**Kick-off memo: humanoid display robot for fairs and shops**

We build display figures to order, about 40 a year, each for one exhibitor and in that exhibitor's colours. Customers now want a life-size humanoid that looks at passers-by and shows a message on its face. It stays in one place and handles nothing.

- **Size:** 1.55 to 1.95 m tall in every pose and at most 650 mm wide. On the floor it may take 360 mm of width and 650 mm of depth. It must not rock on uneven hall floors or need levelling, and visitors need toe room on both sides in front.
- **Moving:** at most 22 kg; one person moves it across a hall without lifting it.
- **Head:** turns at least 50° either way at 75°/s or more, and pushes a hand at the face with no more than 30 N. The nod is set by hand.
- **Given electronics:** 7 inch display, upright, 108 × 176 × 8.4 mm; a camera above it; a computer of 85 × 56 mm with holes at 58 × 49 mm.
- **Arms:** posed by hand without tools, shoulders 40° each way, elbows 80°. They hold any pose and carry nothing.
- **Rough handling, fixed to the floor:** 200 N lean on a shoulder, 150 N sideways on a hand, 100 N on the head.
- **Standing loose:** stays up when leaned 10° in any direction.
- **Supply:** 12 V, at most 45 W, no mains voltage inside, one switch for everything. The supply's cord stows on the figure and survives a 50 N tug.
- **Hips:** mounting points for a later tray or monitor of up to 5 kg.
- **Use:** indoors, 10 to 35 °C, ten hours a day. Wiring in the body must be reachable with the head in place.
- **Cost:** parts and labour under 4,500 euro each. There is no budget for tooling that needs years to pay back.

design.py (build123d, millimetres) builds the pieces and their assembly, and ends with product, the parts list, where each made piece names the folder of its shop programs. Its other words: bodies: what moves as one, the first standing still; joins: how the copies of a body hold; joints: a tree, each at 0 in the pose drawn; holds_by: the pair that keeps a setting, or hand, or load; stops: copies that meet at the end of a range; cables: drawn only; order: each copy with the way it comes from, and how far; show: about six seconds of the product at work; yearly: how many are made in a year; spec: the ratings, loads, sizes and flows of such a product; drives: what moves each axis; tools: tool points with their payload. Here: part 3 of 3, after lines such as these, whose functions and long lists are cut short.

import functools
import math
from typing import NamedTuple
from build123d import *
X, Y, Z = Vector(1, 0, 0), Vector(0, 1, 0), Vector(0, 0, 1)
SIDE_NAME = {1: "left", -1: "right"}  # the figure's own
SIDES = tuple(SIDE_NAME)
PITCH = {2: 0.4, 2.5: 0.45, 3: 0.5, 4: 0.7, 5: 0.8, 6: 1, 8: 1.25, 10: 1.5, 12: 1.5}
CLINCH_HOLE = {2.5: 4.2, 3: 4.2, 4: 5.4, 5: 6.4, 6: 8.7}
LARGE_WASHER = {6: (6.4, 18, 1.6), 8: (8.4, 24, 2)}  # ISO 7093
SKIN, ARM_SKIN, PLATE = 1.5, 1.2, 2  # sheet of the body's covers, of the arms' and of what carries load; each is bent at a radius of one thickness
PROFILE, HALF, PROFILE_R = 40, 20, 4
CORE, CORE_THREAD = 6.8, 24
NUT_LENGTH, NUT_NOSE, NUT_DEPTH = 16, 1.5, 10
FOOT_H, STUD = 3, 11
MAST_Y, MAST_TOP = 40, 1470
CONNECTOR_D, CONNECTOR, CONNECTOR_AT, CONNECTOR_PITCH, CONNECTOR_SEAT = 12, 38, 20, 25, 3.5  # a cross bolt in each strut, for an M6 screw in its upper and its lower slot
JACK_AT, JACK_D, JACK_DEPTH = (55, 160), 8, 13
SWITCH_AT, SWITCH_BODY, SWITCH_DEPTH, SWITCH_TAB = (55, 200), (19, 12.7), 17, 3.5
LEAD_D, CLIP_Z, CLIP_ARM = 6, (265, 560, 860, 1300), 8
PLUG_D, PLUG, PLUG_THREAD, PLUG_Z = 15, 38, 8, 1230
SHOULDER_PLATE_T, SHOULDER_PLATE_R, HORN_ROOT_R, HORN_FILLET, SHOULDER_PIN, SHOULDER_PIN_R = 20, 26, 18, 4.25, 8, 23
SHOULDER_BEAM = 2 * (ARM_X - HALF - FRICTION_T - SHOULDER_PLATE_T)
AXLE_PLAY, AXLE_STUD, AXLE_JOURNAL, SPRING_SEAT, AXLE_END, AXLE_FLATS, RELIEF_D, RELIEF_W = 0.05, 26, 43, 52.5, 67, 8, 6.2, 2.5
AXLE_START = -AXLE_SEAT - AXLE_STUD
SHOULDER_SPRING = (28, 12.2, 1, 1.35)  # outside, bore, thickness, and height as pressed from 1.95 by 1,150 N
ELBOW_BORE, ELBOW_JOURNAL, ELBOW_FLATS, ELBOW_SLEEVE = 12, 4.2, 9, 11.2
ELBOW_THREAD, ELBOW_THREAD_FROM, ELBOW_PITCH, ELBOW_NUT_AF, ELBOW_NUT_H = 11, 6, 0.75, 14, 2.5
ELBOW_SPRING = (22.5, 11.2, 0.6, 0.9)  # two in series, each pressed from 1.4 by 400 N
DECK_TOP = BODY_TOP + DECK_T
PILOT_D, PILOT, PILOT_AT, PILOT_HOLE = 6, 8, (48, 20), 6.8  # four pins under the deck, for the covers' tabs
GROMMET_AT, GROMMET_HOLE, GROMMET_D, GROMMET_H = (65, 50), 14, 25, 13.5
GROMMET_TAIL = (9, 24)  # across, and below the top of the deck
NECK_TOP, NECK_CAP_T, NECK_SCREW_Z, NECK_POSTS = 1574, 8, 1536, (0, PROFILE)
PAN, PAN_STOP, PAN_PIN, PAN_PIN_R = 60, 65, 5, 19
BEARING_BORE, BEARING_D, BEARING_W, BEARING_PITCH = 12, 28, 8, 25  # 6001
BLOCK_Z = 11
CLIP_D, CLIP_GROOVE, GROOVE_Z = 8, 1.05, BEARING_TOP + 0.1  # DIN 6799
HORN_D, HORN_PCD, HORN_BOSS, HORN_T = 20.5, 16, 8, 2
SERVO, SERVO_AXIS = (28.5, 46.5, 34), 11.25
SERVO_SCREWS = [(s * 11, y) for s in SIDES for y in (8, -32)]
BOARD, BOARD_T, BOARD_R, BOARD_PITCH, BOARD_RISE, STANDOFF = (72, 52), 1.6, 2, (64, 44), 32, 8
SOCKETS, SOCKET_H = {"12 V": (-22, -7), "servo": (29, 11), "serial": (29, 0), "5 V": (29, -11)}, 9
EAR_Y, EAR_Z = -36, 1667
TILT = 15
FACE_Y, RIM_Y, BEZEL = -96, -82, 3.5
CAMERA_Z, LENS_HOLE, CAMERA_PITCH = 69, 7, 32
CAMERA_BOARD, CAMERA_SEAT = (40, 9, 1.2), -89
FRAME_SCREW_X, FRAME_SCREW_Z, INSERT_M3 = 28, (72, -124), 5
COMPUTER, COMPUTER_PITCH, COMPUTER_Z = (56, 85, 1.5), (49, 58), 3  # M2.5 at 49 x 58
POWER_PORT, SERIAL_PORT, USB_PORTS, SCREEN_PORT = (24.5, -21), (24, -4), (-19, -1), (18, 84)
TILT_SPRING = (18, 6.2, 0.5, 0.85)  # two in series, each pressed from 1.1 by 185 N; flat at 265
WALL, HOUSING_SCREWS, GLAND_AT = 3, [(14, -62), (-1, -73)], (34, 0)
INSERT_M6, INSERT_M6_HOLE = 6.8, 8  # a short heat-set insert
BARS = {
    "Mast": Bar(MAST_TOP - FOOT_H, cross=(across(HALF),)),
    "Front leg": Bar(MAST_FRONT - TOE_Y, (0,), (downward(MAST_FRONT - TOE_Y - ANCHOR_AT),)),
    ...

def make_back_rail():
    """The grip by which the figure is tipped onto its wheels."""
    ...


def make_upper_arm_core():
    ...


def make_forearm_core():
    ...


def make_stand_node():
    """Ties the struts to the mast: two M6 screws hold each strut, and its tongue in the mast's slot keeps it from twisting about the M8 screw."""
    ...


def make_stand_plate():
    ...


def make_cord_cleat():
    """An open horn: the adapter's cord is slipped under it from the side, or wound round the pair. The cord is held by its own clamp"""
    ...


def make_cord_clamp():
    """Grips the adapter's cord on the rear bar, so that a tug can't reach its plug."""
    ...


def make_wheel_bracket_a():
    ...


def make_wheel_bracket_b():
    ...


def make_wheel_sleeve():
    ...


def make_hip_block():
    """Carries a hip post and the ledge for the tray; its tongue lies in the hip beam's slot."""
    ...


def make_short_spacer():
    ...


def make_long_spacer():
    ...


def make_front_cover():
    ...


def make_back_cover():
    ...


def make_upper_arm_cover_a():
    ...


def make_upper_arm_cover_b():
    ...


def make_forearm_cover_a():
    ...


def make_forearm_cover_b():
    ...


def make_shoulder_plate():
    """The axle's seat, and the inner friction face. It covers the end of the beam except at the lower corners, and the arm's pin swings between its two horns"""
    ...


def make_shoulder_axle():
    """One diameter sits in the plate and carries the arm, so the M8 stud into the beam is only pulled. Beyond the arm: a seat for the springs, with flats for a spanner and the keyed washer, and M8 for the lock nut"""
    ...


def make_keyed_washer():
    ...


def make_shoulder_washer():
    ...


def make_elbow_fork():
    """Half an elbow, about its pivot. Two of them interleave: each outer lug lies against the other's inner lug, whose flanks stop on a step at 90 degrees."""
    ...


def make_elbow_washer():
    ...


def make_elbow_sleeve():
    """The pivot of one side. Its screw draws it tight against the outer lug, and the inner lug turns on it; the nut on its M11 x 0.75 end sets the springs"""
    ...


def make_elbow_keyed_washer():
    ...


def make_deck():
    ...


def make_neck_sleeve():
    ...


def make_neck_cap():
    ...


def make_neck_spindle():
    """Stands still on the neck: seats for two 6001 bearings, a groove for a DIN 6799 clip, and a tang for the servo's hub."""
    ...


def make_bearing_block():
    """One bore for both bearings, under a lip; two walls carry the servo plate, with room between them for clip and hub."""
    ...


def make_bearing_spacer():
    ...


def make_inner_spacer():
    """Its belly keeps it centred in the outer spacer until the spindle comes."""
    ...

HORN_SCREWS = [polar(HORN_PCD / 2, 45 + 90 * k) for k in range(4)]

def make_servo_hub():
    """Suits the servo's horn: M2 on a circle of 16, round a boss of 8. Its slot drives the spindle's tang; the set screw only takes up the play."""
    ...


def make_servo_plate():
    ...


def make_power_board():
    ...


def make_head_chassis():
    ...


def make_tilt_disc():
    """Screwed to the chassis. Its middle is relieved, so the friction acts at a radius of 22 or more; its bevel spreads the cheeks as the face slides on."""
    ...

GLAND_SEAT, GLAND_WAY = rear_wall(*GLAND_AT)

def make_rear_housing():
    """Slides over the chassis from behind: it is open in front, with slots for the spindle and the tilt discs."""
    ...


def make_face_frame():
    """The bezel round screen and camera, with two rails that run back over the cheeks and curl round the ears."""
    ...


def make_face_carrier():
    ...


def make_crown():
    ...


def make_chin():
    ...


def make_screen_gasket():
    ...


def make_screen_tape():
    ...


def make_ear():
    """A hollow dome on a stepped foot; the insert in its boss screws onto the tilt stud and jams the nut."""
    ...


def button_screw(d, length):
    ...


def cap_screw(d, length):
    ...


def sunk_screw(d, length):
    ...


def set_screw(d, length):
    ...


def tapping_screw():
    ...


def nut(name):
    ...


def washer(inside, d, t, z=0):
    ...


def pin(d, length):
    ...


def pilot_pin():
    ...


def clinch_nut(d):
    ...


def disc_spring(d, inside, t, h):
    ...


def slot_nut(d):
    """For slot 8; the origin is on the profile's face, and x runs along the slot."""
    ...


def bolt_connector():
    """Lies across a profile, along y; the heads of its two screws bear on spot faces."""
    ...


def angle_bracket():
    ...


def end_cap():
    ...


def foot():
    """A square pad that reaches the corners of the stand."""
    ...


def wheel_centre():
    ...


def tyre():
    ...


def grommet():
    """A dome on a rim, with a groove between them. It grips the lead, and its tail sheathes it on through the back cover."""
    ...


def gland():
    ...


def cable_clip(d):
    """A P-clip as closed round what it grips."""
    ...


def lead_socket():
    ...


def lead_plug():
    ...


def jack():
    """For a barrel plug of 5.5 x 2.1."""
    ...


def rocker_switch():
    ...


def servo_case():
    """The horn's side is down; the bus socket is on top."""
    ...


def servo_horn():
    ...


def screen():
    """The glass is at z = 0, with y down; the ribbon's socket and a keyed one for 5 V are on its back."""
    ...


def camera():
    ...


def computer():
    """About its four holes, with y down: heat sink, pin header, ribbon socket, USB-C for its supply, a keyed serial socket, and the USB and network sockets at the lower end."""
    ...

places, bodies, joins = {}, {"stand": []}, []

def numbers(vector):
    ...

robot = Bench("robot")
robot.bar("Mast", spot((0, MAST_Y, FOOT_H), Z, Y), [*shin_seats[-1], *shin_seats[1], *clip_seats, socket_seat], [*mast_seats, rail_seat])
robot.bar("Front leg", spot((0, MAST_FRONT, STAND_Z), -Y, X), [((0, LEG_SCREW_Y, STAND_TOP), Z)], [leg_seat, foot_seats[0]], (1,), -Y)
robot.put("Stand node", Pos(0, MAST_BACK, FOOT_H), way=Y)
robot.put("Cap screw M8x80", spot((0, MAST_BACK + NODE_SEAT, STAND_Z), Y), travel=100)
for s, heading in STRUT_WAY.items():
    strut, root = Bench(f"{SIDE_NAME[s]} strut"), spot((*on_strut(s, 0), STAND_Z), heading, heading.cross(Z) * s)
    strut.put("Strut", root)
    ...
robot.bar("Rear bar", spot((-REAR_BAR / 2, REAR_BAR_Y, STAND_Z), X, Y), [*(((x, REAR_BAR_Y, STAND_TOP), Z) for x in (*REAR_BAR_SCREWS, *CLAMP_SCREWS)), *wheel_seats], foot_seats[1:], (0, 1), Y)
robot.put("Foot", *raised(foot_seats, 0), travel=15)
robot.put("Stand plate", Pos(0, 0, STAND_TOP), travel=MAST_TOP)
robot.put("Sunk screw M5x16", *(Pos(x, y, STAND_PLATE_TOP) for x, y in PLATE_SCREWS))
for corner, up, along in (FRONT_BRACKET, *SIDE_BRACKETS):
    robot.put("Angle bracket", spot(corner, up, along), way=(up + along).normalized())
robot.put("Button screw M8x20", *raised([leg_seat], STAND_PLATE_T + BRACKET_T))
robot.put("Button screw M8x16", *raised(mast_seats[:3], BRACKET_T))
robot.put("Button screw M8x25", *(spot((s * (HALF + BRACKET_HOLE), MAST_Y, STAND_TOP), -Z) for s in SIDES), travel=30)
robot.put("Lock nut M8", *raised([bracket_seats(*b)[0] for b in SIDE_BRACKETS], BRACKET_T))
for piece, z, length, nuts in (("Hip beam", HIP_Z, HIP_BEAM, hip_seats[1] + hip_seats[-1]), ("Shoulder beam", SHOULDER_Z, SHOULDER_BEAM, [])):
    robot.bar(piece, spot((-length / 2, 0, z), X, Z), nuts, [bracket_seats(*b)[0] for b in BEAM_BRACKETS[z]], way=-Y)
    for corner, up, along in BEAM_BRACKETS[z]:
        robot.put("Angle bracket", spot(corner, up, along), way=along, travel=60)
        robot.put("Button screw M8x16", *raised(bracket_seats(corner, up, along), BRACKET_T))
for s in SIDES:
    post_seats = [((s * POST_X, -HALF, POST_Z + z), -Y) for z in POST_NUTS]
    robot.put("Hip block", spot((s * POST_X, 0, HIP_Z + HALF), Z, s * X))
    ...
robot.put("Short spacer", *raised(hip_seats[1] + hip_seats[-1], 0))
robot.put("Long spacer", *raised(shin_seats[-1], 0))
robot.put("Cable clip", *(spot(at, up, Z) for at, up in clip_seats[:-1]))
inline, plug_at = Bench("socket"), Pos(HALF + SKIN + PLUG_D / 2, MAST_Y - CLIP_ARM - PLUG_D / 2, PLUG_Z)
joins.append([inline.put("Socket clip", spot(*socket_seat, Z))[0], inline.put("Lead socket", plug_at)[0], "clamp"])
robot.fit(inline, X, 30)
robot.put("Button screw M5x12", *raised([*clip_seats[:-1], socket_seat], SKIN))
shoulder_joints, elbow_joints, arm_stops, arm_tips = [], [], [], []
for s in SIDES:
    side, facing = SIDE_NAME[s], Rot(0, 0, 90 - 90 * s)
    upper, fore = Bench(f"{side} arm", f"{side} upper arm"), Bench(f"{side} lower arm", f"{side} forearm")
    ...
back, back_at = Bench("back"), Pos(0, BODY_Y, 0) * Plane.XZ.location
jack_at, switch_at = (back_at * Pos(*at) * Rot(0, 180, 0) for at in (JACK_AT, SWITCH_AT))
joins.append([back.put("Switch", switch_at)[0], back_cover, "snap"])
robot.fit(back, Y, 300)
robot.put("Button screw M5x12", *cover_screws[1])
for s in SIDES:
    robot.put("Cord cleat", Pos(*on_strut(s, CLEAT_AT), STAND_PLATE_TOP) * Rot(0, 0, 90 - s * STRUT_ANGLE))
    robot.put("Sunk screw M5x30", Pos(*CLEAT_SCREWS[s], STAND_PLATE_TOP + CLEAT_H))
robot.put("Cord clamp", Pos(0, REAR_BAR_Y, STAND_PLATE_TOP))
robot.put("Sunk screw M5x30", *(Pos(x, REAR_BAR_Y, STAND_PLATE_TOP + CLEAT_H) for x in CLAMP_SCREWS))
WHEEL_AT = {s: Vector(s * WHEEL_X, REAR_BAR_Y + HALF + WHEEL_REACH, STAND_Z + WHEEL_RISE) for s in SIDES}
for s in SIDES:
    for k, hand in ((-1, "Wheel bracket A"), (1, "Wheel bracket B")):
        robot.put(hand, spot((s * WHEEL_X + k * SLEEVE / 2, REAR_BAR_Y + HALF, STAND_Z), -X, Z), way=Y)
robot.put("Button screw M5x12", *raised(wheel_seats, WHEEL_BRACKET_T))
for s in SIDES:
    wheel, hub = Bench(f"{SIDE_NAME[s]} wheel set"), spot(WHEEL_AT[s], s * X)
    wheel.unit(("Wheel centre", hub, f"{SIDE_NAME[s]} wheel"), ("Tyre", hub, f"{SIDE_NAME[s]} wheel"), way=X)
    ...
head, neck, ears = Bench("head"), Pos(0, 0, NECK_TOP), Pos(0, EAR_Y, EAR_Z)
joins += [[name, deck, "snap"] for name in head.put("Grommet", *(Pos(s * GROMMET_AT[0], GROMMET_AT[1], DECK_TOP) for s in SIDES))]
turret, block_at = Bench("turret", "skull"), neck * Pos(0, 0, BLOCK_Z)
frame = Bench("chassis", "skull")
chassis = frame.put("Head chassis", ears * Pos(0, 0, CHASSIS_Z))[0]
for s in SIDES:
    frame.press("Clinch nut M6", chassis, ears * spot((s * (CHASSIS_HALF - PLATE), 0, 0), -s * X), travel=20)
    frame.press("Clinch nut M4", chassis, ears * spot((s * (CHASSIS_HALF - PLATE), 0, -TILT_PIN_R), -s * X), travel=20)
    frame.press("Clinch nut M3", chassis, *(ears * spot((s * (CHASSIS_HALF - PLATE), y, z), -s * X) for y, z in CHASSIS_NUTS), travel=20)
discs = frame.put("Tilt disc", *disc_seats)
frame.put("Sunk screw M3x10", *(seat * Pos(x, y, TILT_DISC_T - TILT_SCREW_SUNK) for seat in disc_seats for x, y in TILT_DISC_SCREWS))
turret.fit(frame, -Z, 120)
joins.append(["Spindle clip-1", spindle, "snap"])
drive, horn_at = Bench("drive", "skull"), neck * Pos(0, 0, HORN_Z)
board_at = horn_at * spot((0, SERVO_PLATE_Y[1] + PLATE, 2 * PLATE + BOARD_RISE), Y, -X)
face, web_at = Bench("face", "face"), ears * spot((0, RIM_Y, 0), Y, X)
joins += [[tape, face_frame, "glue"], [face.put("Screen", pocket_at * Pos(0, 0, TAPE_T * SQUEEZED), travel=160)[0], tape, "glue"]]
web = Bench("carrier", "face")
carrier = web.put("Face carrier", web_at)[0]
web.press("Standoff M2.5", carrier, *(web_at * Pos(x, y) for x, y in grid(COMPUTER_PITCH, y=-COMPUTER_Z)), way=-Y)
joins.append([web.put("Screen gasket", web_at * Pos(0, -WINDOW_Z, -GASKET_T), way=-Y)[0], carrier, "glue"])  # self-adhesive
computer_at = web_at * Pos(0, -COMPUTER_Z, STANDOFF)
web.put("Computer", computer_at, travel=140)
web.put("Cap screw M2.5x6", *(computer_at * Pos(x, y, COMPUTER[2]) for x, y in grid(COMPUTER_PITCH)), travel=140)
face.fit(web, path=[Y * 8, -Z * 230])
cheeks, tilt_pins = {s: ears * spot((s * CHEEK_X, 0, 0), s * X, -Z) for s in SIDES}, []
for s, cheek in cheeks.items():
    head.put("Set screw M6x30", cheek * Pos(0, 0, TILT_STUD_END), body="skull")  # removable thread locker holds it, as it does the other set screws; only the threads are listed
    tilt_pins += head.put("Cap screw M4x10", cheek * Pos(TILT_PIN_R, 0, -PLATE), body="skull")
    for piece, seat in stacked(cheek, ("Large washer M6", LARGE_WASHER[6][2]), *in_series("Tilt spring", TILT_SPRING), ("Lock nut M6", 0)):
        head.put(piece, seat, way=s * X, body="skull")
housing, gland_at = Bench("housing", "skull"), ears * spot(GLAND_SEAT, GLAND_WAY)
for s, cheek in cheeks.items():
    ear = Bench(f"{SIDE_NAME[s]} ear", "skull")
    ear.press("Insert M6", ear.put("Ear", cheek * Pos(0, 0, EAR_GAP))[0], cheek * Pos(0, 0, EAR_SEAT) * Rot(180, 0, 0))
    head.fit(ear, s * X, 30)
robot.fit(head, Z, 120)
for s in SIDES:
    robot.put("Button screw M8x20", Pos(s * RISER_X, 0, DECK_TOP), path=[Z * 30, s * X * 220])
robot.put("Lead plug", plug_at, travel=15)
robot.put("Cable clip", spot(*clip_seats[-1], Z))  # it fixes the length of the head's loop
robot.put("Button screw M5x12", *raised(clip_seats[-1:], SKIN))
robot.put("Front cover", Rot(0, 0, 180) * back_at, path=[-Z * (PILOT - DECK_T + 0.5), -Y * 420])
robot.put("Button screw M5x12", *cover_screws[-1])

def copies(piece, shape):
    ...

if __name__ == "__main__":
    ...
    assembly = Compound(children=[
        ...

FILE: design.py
        *copies("Back rail", make_back_rail()),  # Back rail
        *copies("Upper arm core", make_upper_arm_core()),  # Upper arm core
        *copies("Forearm core", make_forearm_core()),  # Forearm core
        *copies("Stand node", make_stand_node()),  # Stand node
        *copies("Stand plate", make_stand_plate()),  # Stand plate
        *copies("Cord cleat", make_cord_cleat()),  # Cord cleat
        *copies("Cord clamp", make_cord_clamp()),  # Cord clamp
        *copies("Wheel bracket A", make_wheel_bracket_a()),  # Wheel bracket A
        *copies("Wheel bracket B", make_wheel_bracket_b()),  # Wheel bracket B
        *copies("Wheel sleeve", make_wheel_sleeve()),  # Wheel sleeve
        *copies("Hip block", make_hip_block()),  # Hip block
        *copies("Short spacer", make_short_spacer()),  # Short spacer
        *copies("Long spacer", make_long_spacer()),  # Long spacer
        *copies("Front cover", make_front_cover()),  # Front cover
        *copies("Back cover", make_back_cover()),  # Back cover
        *copies("Upper arm cover A", make_upper_arm_cover_a()),  # Upper arm cover A
        *copies("Upper arm cover B", make_upper_arm_cover_b()),  # Upper arm cover B
        *copies("Forearm cover A", make_forearm_cover_a()),  # Forearm cover A
        *copies("Forearm cover B", make_forearm_cover_b()),  # Forearm cover B
        *copies("Shoulder plate", make_shoulder_plate()),  # Shoulder plate
        *copies("Shoulder axle", make_shoulder_axle()),  # Shoulder axle
        *copies("Shoulder washer", make_shoulder_washer()),  # Shoulder washer
        *copies("Keyed washer", make_keyed_washer()),  # Keyed washer
        *copies("Elbow fork", make_elbow_fork()),  # Elbow fork
        *copies("Elbow washer", make_elbow_washer()),  # Elbow washer
        *copies("Elbow sleeve", make_elbow_sleeve()),  # Elbow sleeve
        *copies("Elbow keyed washer", make_elbow_keyed_washer()),  # Elbow keyed washer
        *copies("Deck", make_deck()),  # Deck
        *copies("Neck sleeve", make_neck_sleeve()),  # Neck sleeve
        *copies("Neck cap", make_neck_cap()),  # Neck cap
        *copies("Neck spindle", make_neck_spindle()),  # Neck spindle
        *copies("Bearing block", make_bearing_block()),  # Bearing block
        *copies("Bearing spacer", make_bearing_spacer()),  # Bearing spacer
        *copies("Inner spacer", make_inner_spacer()),  # Inner spacer
        *copies("Servo hub", make_servo_hub()),  # Servo hub
        *copies("Servo plate", make_servo_plate()),  # Servo plate
        *copies("Power board", make_power_board()),  # Power board
        *copies("Head chassis", make_head_chassis()),  # Head chassis
        *copies("Tilt disc", make_tilt_disc()),  # Tilt disc
        *copies("Rear housing", make_rear_housing()),  # Rear housing
        *copies("Face frame", make_face_frame()),  # Face frame
        *copies("Face carrier", make_face_carrier()),  # Face carrier
        *copies("Crown", make_crown()),  # Crown
        *copies("Chin", make_chin()),  # Chin
        *copies("Screen gasket", make_screen_gasket()),  # Screen gasket
        *copies("Screen tape", make_screen_tape()),  # Screen tape
        *copies("Ear", make_ear()),  # Ear
        *copies("Servo case", servo_case()),  # Servo case
        *copies("Servo horn", servo_horn()),  # Servo horn
        *copies("Screen", screen()),  # Screen
        *copies("Camera", camera()),  # Camera
        *copies("Computer", computer()),  # Computer
        *copies("Power socket", jack()),  # Power socket
        *copies("Switch", rocker_switch()),  # Switch
        *copies("Gland", gland()),  # Gland
        *copies("Gland nut", nut("gland M12")),  # Gland nut
        *copies("Grommet", grommet()),  # Grommet
        *copies("Cable clip", cable_clip(LEAD_D)),  # Cable clip
        *copies("Socket clip", cable_clip(PLUG_D)),  # Socket clip
        *copies("Lead socket", lead_socket()),  # Lead socket
        *copies("Lead plug", lead_plug()),  # Lead plug
        *copies("Bearing outer ring", washer(17.2, BEARING_D, BEARING_W)),  # Bearing outer ring
        *copies("Bearing inner ring", washer(BEARING_BORE, 17.1, BEARING_W)),  # Bearing inner ring
        *copies("Spindle clip", washer(CLIP_D, 16, 1)),  # Spindle clip
        *copies("Wheel centre", wheel_centre()),  # Wheel centre
        *copies("Tyre", tyre()),  # Tyre
        *copies("Foot", foot()),  # Foot
        *copies("End cap", end_cap()),  # End cap
        *copies("Angle bracket", angle_bracket()),  # Angle bracket
        *copies("Bolt connector", bolt_connector()),  # Bolt connector
        *copies("Slot nut M5", slot_nut(5)),  # Slot nut M5
        *copies("Slot nut M8", slot_nut(8)),  # Slot nut M8
        *copies("Shoulder spring", disc_spring(*SHOULDER_SPRING)),  # Shoulder spring
        *copies("Elbow spring", disc_spring(*ELBOW_SPRING)),  # Elbow spring
        *copies("Elbow nut", nut("panel M11")),  # Elbow nut
        *copies("Tilt spring", disc_spring(*TILT_SPRING)),  # Tilt spring
        *copies("Large washer M6", washer(*LARGE_WASHER[6])),  # Large washer M6
        *copies("Large washer M8", washer(*LARGE_WASHER[8])),  # Large washer M8
        *copies("Washer M12", washer(13, 24, 2.5)),  # Washer M12
        *copies("Thin nut M8x1", nut("ISO4035 M8x1")),  # Thin nut M8x1
        *copies("Lock nut M6", nut("ISO7040 M6")),  # Lock nut M6
        *copies("Lock nut M8", nut("ISO7040 M8")),  # Lock nut M8
        *copies("Clinch nut M3", clinch_nut(3)),  # Clinch nut M3
        *copies("Clinch nut M4", clinch_nut(4)),  # Clinch nut M4
        *copies("Clinch nut M5", clinch_nut(5)),  # Clinch nut M5
        *copies("Clinch nut M6", clinch_nut(6)),  # Clinch nut M6
        *copies("Pilot pin", pilot_pin()),  # Pilot pin
        *copies("Standoff M2.5", washer(2.5, CLINCH_HOLE[2.5], STANDOFF)),  # Standoff M2.5
        *copies("Standoff M3", washer(3, CLINCH_HOLE[3], STANDOFF)),  # Standoff M3
        *copies("Insert M3", washer(3, 4, INSERT_M3, -INSERT_M3)),  # Insert M3
        *copies("Insert M6", washer(6, INSERT_M6_HOLE, INSERT_M6, -INSERT_M6)),  # Insert M6
        *copies("Tapping screw", tapping_screw()),  # Tapping screw
        *copies("Button screw M3x5", button_screw(3, 5)),  # Button screw M3x5
        *copies("Button screw M3x8", button_screw(3, 8)),  # Button screw M3x8
        *copies("Button screw M4x10", button_screw(4, 10)),  # Button screw M4x10
        *copies("Button screw M5x12", button_screw(5, 12)),  # Button screw M5x12
        *copies("Button screw M5x8", button_screw(5, 8)),  # Button screw M5x8
        *copies("Button screw M8x16", button_screw(8, 16)),  # Button screw M8x16
        *copies("Button screw M8x20", button_screw(8, 20)),  # Button screw M8x20
        *copies("Button screw M8x25", button_screw(8, 25)),  # Button screw M8x25
        *copies("Button screw M8x45", button_screw(8, 45)),  # Button screw M8x45
        *copies("Button screw M8x55", button_screw(8, 55)),  # Button screw M8x55
        *copies("Cap screw M2.5x6", cap_screw(2.5, 6)),  # Cap screw M2.5x6
        *copies("Cap screw M2x12", cap_screw(2, 12)),  # Cap screw M2x12
        *copies("Cap screw M4x10", cap_screw(4, 10)),  # Cap screw M4x10
        *copies("Cap screw M6x35", cap_screw(6, 35)),  # Cap screw M6x35
        *copies("Cap screw M8x60", cap_screw(8, 60)),  # Cap screw M8x60
        *copies("Cap screw M8x80", cap_screw(8, 80)),  # Cap screw M8x80
        *copies("Cap screw M8x90", cap_screw(8, 90)),  # Cap screw M8x90
        *copies("Grooved pin 5x10", pin(5, 10)),  # Grooved pin 5x10
        *copies("Grooved pin 8x20", pin(8, 20)),  # Grooved pin 8x20
        *copies("Grooved pin 8x36", pin(8, 36)),  # Grooved pin 8x36
        *copies("Set screw M3x6", set_screw(3, 6)),  # Set screw M3x6
        *copies("Set screw M3x8", set_screw(3, 8)),  # Set screw M3x8
        *copies("Set screw M5x10", set_screw(5, 10)),  # Set screw M5x10
        *copies("Set screw M6x30", set_screw(6, 30)),  # Set screw M6x30
        *copies("Sunk screw M3x6", sunk_screw(3, 6)),  # Sunk screw M3x6
        *copies("Sunk screw M3x8", sunk_screw(3, 8)),  # Sunk screw M3x8
        *copies("Sunk screw M3x10", sunk_screw(3, 10)),  # Sunk screw M3x10
        *copies("Sunk screw M4x12", sunk_screw(4, 12)),  # Sunk screw M4x12
        *copies("Sunk screw M5x12", sunk_screw(5, 12)),  # Sunk screw M5x12
        *copies("Sunk screw M5x16", sunk_screw(5, 16)),  # Sunk screw M5x16
        *copies("Sunk screw M5x30", sunk_screw(5, 30)),  # Sunk screw M5x30

        *copies("Sunk screw M8x25", sunk_screw(8, 25)),  # Sunk screw M8x25
    ])


def made(material, finish, *pieces):
    return {piece: {"folder": piece.lower().replace(" ", "_"), "material": material, "finish": finish} for piece in pieces}


def bought(name, finish, material, grams, threads=()):
    return {"bought": name, "finish": finish, "material": material, "grams": grams, **({"threads": list(threads)} if threads else {})}


def thread(d, start, end, male=False, pitch=None):
    return {"male": male, "d": d, "pitch": pitch or PITCH[d], "from": list(start), "to": list(end)}


def cable(d, finish, *points):
    """Points are (body, place, direction)."""
    return {"d": d, "finish": finish, "through": [[body, numbers(at), numbers(Vector(way).normalized())] for body, at, way in points]}


def on(place, x, y, z):
    return (place * Pos(x, y, z)).position


COVER, DARK, LIGHT, BLACK, ANODISED = "#454545 paint", "#585858 paint", "#a0a0a0 paint", "#161616 paint", "#161616 anodised"
STANDARDS = {"Button screw": "ISO7380", "Cap screw": "ISO4762", "Sunk screw": "ISO10642", "Set screw": "ISO4026", "Washer": "ISO7089",
             "Thin nut": "ISO4035", "Lock nut": "ISO7040", "Clinch nut": "CLINCH"}
SERVO_NAME = "bus servo XM430-W210, 12 V 2.3 A, gear motor 212.6:1 with absolute encoder"
WHEEL_NAME = "wheel 75 x 25, plain bore 12, rubber tread"
pieces = {
    **made("aluminium 6063-T6", ANODISED, *BARS),
    **made("aluminium 6061-T6", ANODISED, "Stand node", "Hip block", "Shoulder plate", "Elbow fork"),
    **made("aluminium 6061-T6", "aluminium", "Short spacer", "Long spacer", "Bearing block", "Bearing spacer", "Inner spacer"),
    **made("aluminium 5052-H32", COVER, "Front cover", "Back cover", "Upper arm cover A", "Upper arm cover B", "Forearm cover A", "Forearm cover B", "Deck", "Crown", "Chin"),
    **made("aluminium 5052-H32", DARK, "Neck sleeve", "Face carrier"),
    **made("aluminium 5052-H32", "aluminium", "Servo plate", "Head chassis", "Neck cap"),
    **made("mild steel S235", BLACK, "Stand plate", "Wheel bracket A", "Wheel bracket B"),
    **made("mild steel S235", "blackened steel", "Keyed washer", "Elbow keyed washer"),
    **made("steel C45", "blackened steel", "Shoulder axle", "Neck spindle"),
    **made("free-cutting steel 11SMnPb30", "blackened steel", "Wheel sleeve", "Servo hub", "Elbow sleeve"),
    **made("phenolic laminate", "#3a2a1e plastic", "Shoulder washer", "Elbow washer", "Tilt disc"),
    **made("PA12", LIGHT, "Face frame", "Ear"),
    **made("PA12", DARK, "Rear housing"),
    **made("PA12", "black plastic", "Cord cleat", "Cord clamp"),
    **made("foam", "black foam", "Screen gasket", "Screen tape"),
    **made("FR4", "green plastic", "Power board"),
    **{piece: {"bought": f"{STANDARDS[kind]} {size}"} for piece in places for kind, _, size in [piece.rpartition(" ")] if kind in STANDARDS},
    **{piece: {"bought": name} for piece, name in (
        ("Bearing outer ring", "BEARING 6001"), ("Bearing inner ring", "BEARING 6001"), ("Spindle clip", f"DIN6799 {CLIP_D}"), ("Tapping screw", "TAPPING 2.2x6.5"),
        ("Standoff M2.5", f"STANDOFF M2.5x{STANDOFF}"), ("Standoff M3", f"STANDOFF M3x{STANDOFF}"), ("Insert M3", f"INSERT M3x{INSERT_M3}"), ("Gland", "GLAND M12"),
        ("Power socket", "JACK 5.5x2.1"), ("Switch", "SWITCH rocker"))},
    "Insert M6": bought(f"brass heat-set insert, thread M6, {INSERT_M6} long, for a hole of {INSERT_M6_HOLE}", "brass", "brass", 1.4, [thread(6, (0, 0, 0), (0, 0, -INSERT_M6))]),
    "Pilot pin": bought(f"self-clinching pilot pin {PILOT_D} x {PILOT}, tapered tip", "zinc steel", "steel", 1.6),
    "Servo case": bought(SERVO_NAME, "black plastic", "aluminium", 78, [thread(2.5, (x, y, 0), (x, y, 6)) for x, y in SERVO_SCREWS]),
    "Servo horn": bought(SERVO_NAME, "aluminium", "aluminium", 4, [thread(2, (x, y, 0), (x, y, HORN_T)) for x, y in HORN_SCREWS]),
    "Screen": bought("LCD display module 7 inch, 154 x 86 active, with cover glass, 5 V 2.5 W", "#1c1c1c plastic", "glass", 210),
    "Camera": bought("USB camera module 5 MP, 75 degrees, 5 V 0.7 W", "black plastic", "FR4", 3),
    "Computer": bought("single-board computer 85 x 56 with heat sink, WLAN and memory card, 5 V 6 W", "green plastic", "FR4", 58),
    "Lead socket": bought("keyed M12 cable socket, 2 poles, 12 A", "black plastic", "PA6", 12, [thread(12, (0, 0, 0), (0, 0, -PLUG_THREAD - 2), pitch=1)]),
    "Lead plug": bought("keyed M12 cable plug, 2 poles, 12 A", "black plastic", "PA6", 12, [thread(12, (0, 0, 0), (0, 0, -PLUG_THREAD), True, 1)]),
    "Socket clip": bought("P-clip 15 mm", "black plastic", "PA6", 2),
    "Grommet": bought("domed cable grommet with sleeve, for a 14 mm hole", "#303030 rubber", "rubber", 6),
    "Gland nut": bought("lock nut M12 x 1.5 for a cable gland", "black plastic", "PA6", 1, [thread(12, (0, 0, 0), (0, 0, 4))]),
    "Cable clip": bought("P-clip 6 mm", "black plastic", "PA6", 1),
    "Wheel centre": bought(WHEEL_NAME, "#b0b0b0 plastic", "PA6", 38),
    "Tyre": bought(WHEEL_NAME, "#2a2a2a rubber", "rubber", 45),
    "Foot": bought("foot pad 40 x 40 with rubber sole, M8", "black plastic", "PA6", 12, [thread(8, (0, 0, 0), (0, 0, -STUD), True)]),
    "End cap": bought("profile end cap 40 x 40", "#1a1a1a plastic", "PA6", 6),
    "Angle bracket": bought("die-cast angle bracket 40, slot 8", "aluminium", "aluminium A380", 40),
    "Bolt connector": bought(f"bolt connector {CONNECTOR_D} x {CONNECTOR} for profile 40, slot 8, with two holes for M6", "blackened steel", "steel", 25),
    "Slot nut M5": bought("slot nut 8 M5", "blackened steel", "steel", 10, [thread(5, (0, 0, -NUT_NOSE), (0, 0, -NUT_DEPTH))]),
    "Slot nut M8": bought("slot nut 8 M8", "zinc steel", "steel", 9, [thread(8, (0, 0, -NUT_NOSE), (0, 0, -NUT_DEPTH))]),
    "Shoulder spring": bought("disc spring 28 x 12.2 x 1, free height 1.95", "blackened steel", "spring steel", 3.9),
    "Elbow spring": bought("disc spring 22.5 x 11.2 x 0.6, free height 1.4", "blackened steel", "spring steel", 1.4),
    "Elbow nut": bought(f"panel nut M{ELBOW_THREAD} x {ELBOW_PITCH}, {ELBOW_NUT_AF} across flats, {ELBOW_NUT_H} high", "blackened steel", "steel", 1.5, [thread(ELBOW_THREAD, (0, 0, 0), (0, 0, ELBOW_NUT_H), pitch=ELBOW_PITCH)]),
    "Tilt spring": bought("disc spring 18 x 6.2 x 0.5, free height 1.1", "blackened steel", "spring steel", 0.9),
    "Large washer M6": bought("large washer ISO 7093 M6", "zinc steel", "steel", 2.8),
    "Large washer M8": bought("large washer ISO 7093 M8", "blackened steel", "steel", 6.2),
    **{f"Grooved pin {d}x{length}": bought(f"grooved pin {d} x {length}", "steel", "steel", round(0.00617 * d * d * length, 1)) for d, length in ((5, 10), (8, 20), (8, 36))},
}
pieces["Shoulder axle"]["threads"] = [thread(8, (0, 0, AXLE_START), (0, 0, -SHOULDER_PLATE_T), True), thread(8, (0, 0, SPRING_SEAT + RELIEF_W), (0, 0, AXLE_END), True)]
pieces["Elbow sleeve"]["threads"] = [thread(5, (0, 0, 0), (0, 0, ELBOW_SLEEVE)), thread(ELBOW_THREAD, (0, 0, ELBOW_THREAD_FROM), (0, 0, ELBOW_SLEEVE), True, ELBOW_PITCH)]
pieces["Shoulder beam"]["threads"] = [thread(8, (0, 0, 0), (0, 0, CORE_THREAD)), thread(8, (0, 0, SHOULDER_BEAM), (0, 0, SHOULDER_BEAM - CORE_THREAD))]

# Rails: 12 V 5 A from a sealed plug-in adapter (100 to 240 V, class II, 60 W, current limited), which stays outside; its round 6 mm cord is clamped on the rear bar
#        12 V from the socket through the switch, which is the stop, a lead of 2 x AWG 16 and the head's M12 plug to the power board (fuse 5 A).
#        5 V 3 A from the board's converter to the computer's USB-C socket; its USB sockets feed the screen (0.5 A) and the camera.
# Pan servo, 2.3 A at stall, with its own driver and encoder: 12 V through a resettable fuse, and the 5 V bus from the computer's 3.3 V serial port through the board's level shifter, in one 3-core lead.
# Camera: USB lead to the computer. Screen: a ribbon for the image and a 2-core lead for 5 V. There is no brake, fan, loudspeaker or microphone.
def socket(name):
    return on(board_at, *SOCKETS[name], STANDOFF + BOARD_T + SOCKET_H)


def round_the_board(name, x):
    """From a socket, round the edge of the servo plate and forward."""
    start = socket(name)
    return ("skull", start, Y), ("skull", ((start.X + x) / 2, start.Y + 10, start.Z), -X), ("skull", (x, start.Y - 2, start.Z), -Y)


def service_loop(side):
    """One core of the 12 V lead, some 190 long from the gland to the board: the housing draws back the 120 that uncover the sockets, with the gland left tight."""
    out, near, far, bend, (x, _, z) = side * 1.4, 45, 55, 13, socket("12 V")
    return (("skull", on(gland_at, 0, 0, -8) + X * out, -GLAND_WAY), ("skull", (GLAND_AT[0] + out, near, z + bend), Z), ("skull", (10, near, z + 34 + out), -X), ("skull", (-16 - out, near, z + 3), -Z),
            ("skull", (3, far, z - 32 - out), X), ("skull", (x + out, far, z - bend), Z), ("skull", socket("12 V") + X * out, -Y))


def usb_port(x):
    return on(computer_at, x, 54.5, COMPUTER[2] + 6)


LEAD_X, LEAD_Y, LEAD_END = HALF + SKIN + LEAD_D / 2, MAST_Y - CLIP_ARM - LEAD_D / 2, CLIP_Z[0] - 5
cables = [
    # Socket and switch are wired with push-on tabs, so that the back cover comes off
    cable(2.5, "red plastic", ("stand", on(jack_at, -1.5, 0, -JACK_DEPTH), -Y), ("stand", (JACK_AT[0] + 3, 26, JACK_AT[1] + 20), Z), ("stand", on(switch_at, -SWITCH_TAB, 0, -SWITCH_DEPTH), Y)),
    cable(2.5, "red plastic", ("stand", on(switch_at, SWITCH_TAB, 0, -SWITCH_DEPTH), -Y), ("stand", (40, 24, SWITCH_AT[1] + 22), Z - X), ("stand", (LEAD_X, LEAD_Y - 1.3, LEAD_END), Z)),
    cable(2.5, "black plastic", ("stand", on(jack_at, 1.5, 0, -JACK_DEPTH), -Y), ("stand", (36, 32, JACK_AT[1] + 24), 2 * Z - X), ("stand", (LEAD_X, LEAD_Y + 1.3, LEAD_END), Z)),
    cable(LEAD_D, "#303030 rubber", *(("stand", (LEAD_X, LEAD_Y, z), Z) for z in (LEAD_END, *CLIP_Z[1:3])), ("stand", on(plug_at, 0, 0, -PLUG), Z)),
    # The head's lead is fast at both ends of a loop of 330, which stands out behind the head. That is long enough for bends of 7.5 diameters at either end of the pan
    cable(LEAD_D, "#303030 rubber", ("stand", on(plug_at, 0, 0, PLUG), Z), ("stand", (LEAD_X, LEAD_Y, CLIP_Z[3] + 5), Z),
          ("stand", (*GROMMET_AT, DECK_TOP - GROMMET_TAIL[1]), Z), ("stand", (*GROMMET_AT, DECK_TOP + GROMMET_H), Z),
          ("stand", (65, 56, 1533), (0, 5, 9)), ("skull", (38, 131, 1568), (-5, 10, -1)), ("skull", (18, 174, 1588), (-5, 12, 16)),
          ("skull", (11, 183, 1624), (-2, -3, 21)), ("skull", (15, 159, 1663), (5, -16, 11)),
          ("skull", on(gland_at, 0, 0, 22), -GLAND_WAY), ("skull", on(gland_at, 0, 0, -8), -GLAND_WAY)),
    cable(2.5, "red plastic", *service_loop(1)),
    cable(2.5, "black plastic", *service_loop(-1)),
    cable(2.5, "black plastic", *round_the_board("servo", -46), ("skull", (-30, -10, 1692), (1, -0.6, 0.1)), ("skull", on(horn_at, 0, -20, HORN_T + SERVO[2] - 2), -Z)),
    # The face's two leads hang in a loop before the servo, which pays out for the nod and for service; all their plugs are keyed
    cable(2, "grey plastic", *round_the_board("serial", -44), ("skull", (-38, -30, 1680), -Y), ("skull", (-22, -54, 1645), (1, -0.3, -1.5)), ("skull", (2, -56, 1626), X), ("skull", (22, -66, 1654), (0.2, -0.6, 1)),
          ("face", on(computer_at, *SERIAL_PORT, COMPUTER[2] + 5), -Y)),
    cable(2.8, "red plastic", *round_the_board("5 V", -46), ("skull", (-38, -30, 1655), -Y), ("skull", (-30, -60, 1625), (0.6, -0.3, -1)), ("skull", (8, -66, 1604), X), ("skull", (42, -70, 1648), (0, -0.2, 1)),
          ("face", on(computer_at, 44, POWER_PORT[1], 18), -Y), ("face", on(computer_at, POWER_PORT[0] + 4, POWER_PORT[1], COMPUTER[2] + 1.6), -X)),
    cable(2, "black plastic", ("face", on(web_at, 0, -CAMERA_Z, CAMERA_SEAT - RIM_Y + CAMERA_BOARD[2] + 3), Y), ("face", on(web_at, -14, -62, 12), -X - Z), ("face", on(web_at, -38, -35, 12), -Z),
          ("face", on(web_at, -40, 50, 12), -Z), ("face", on(web_at, -30, 66, 15), X), ("face", usb_port(USB_PORTS[0]), Z)),
    cable(2, "red plastic", ("face", on(web_at, *SCREEN_PORT, 2), Y), ("face", on(web_at, 10, 74, 15), Z - X), ("face", usb_port(USB_PORTS[1]), Z)),
    cable(1, "white plastic", ("face", on(web_at, 0, SCREEN_PORT[1], 2), Y), ("face", on(web_at, 0, 74, 5.5), Z), ("face", on(web_at, 0, -34, 5.5), Z), ("face", on(web_at, 0, -42, 13), Y),
          ("face", on(web_at, 0, -36, 21), -Z), ("face", on(computer_at, 0, -28, COMPUTER[2] + 5), -Y)),
]

product = {
    "name": "Advertising robot",
    "yearly": 40,
    "pieces": pieces,
    "bodies": bodies,
    "joins": joins,
    "joints": [
        {"name": "head pan", "type": "hinge", "on": "stand", "moves": "skull", "at": [0, 0, NECK_TOP + BLOCK_Z], "axis": [0, 0, 1], "range": [-PAN, PAN]},
        {"name": "head tilt", "type": "hinge", "on": "skull", "moves": "face", "at": [0, EAR_Y, EAR_Z], "axis": [1, 0, 0], "range": [-TILT, TILT], "holds_by": [discs[0], carrier]},
        *shoulder_joints,
        *elbow_joints,
        *({"name": f"{SIDE_NAME[s]} wheel", "type": "hinge", "on": "stand", "moves": f"{SIDE_NAME[s]} wheel", "at": numbers(WHEEL_AT[s]), "axis": [1, 0, 0]} for s in SIDES),
    ],
    "stops": [*arm_stops, *({"joint": "head tilt", "at": end, "between": [tilt_pins[0], carrier]} for end in (-TILT, TILT))],
    "drives": [{"joint": "head pan", "by": ["Servo case-1", "Servo horn-1"], "rated": 0.6, "peak": 3, "speed": 90, "brake": False}],
    "tools": [{"on": "Camera-1", "at": numbers(on(ears, 0, FACE_Y, CAMERA_Z)), "payload_kg": 0}, *arm_tips],
    "cables": cables,
    "order": robot.steps,
    "show": [
        {"move": {"head pan": 55, "head tilt": 8}, "seconds": 1.2},
        {"move": {"left shoulder": 35, "left elbow": 55, "right elbow": -70, "right shoulder": -15}, "seconds": 1.3},
        {"move": {"head pan": -55, "head tilt": -10}, "seconds": 1.6},
        {"move": {"left shoulder": 0, "left elbow": -25, "right shoulder": 40, "right elbow": -20}, "seconds": 1.3},
        {"move": {"head pan": 0, "head tilt": 0, "left elbow": 0, "right shoulder": 0, "right elbow": 0}, "seconds": 1.2},
    ],
    # The loose figure bears 8 degrees of sideways slope, and 7 with both arms forward, so it stands loose only out of the public's reach.
    # Elsewhere three M8 floor screws draw its feet straight down, with up to 0.94 kN each under a lean of 200 N
    "spec": {"grams": 19700, "size": [None, None, 1753], "volts": 12, "watts": 45},
}
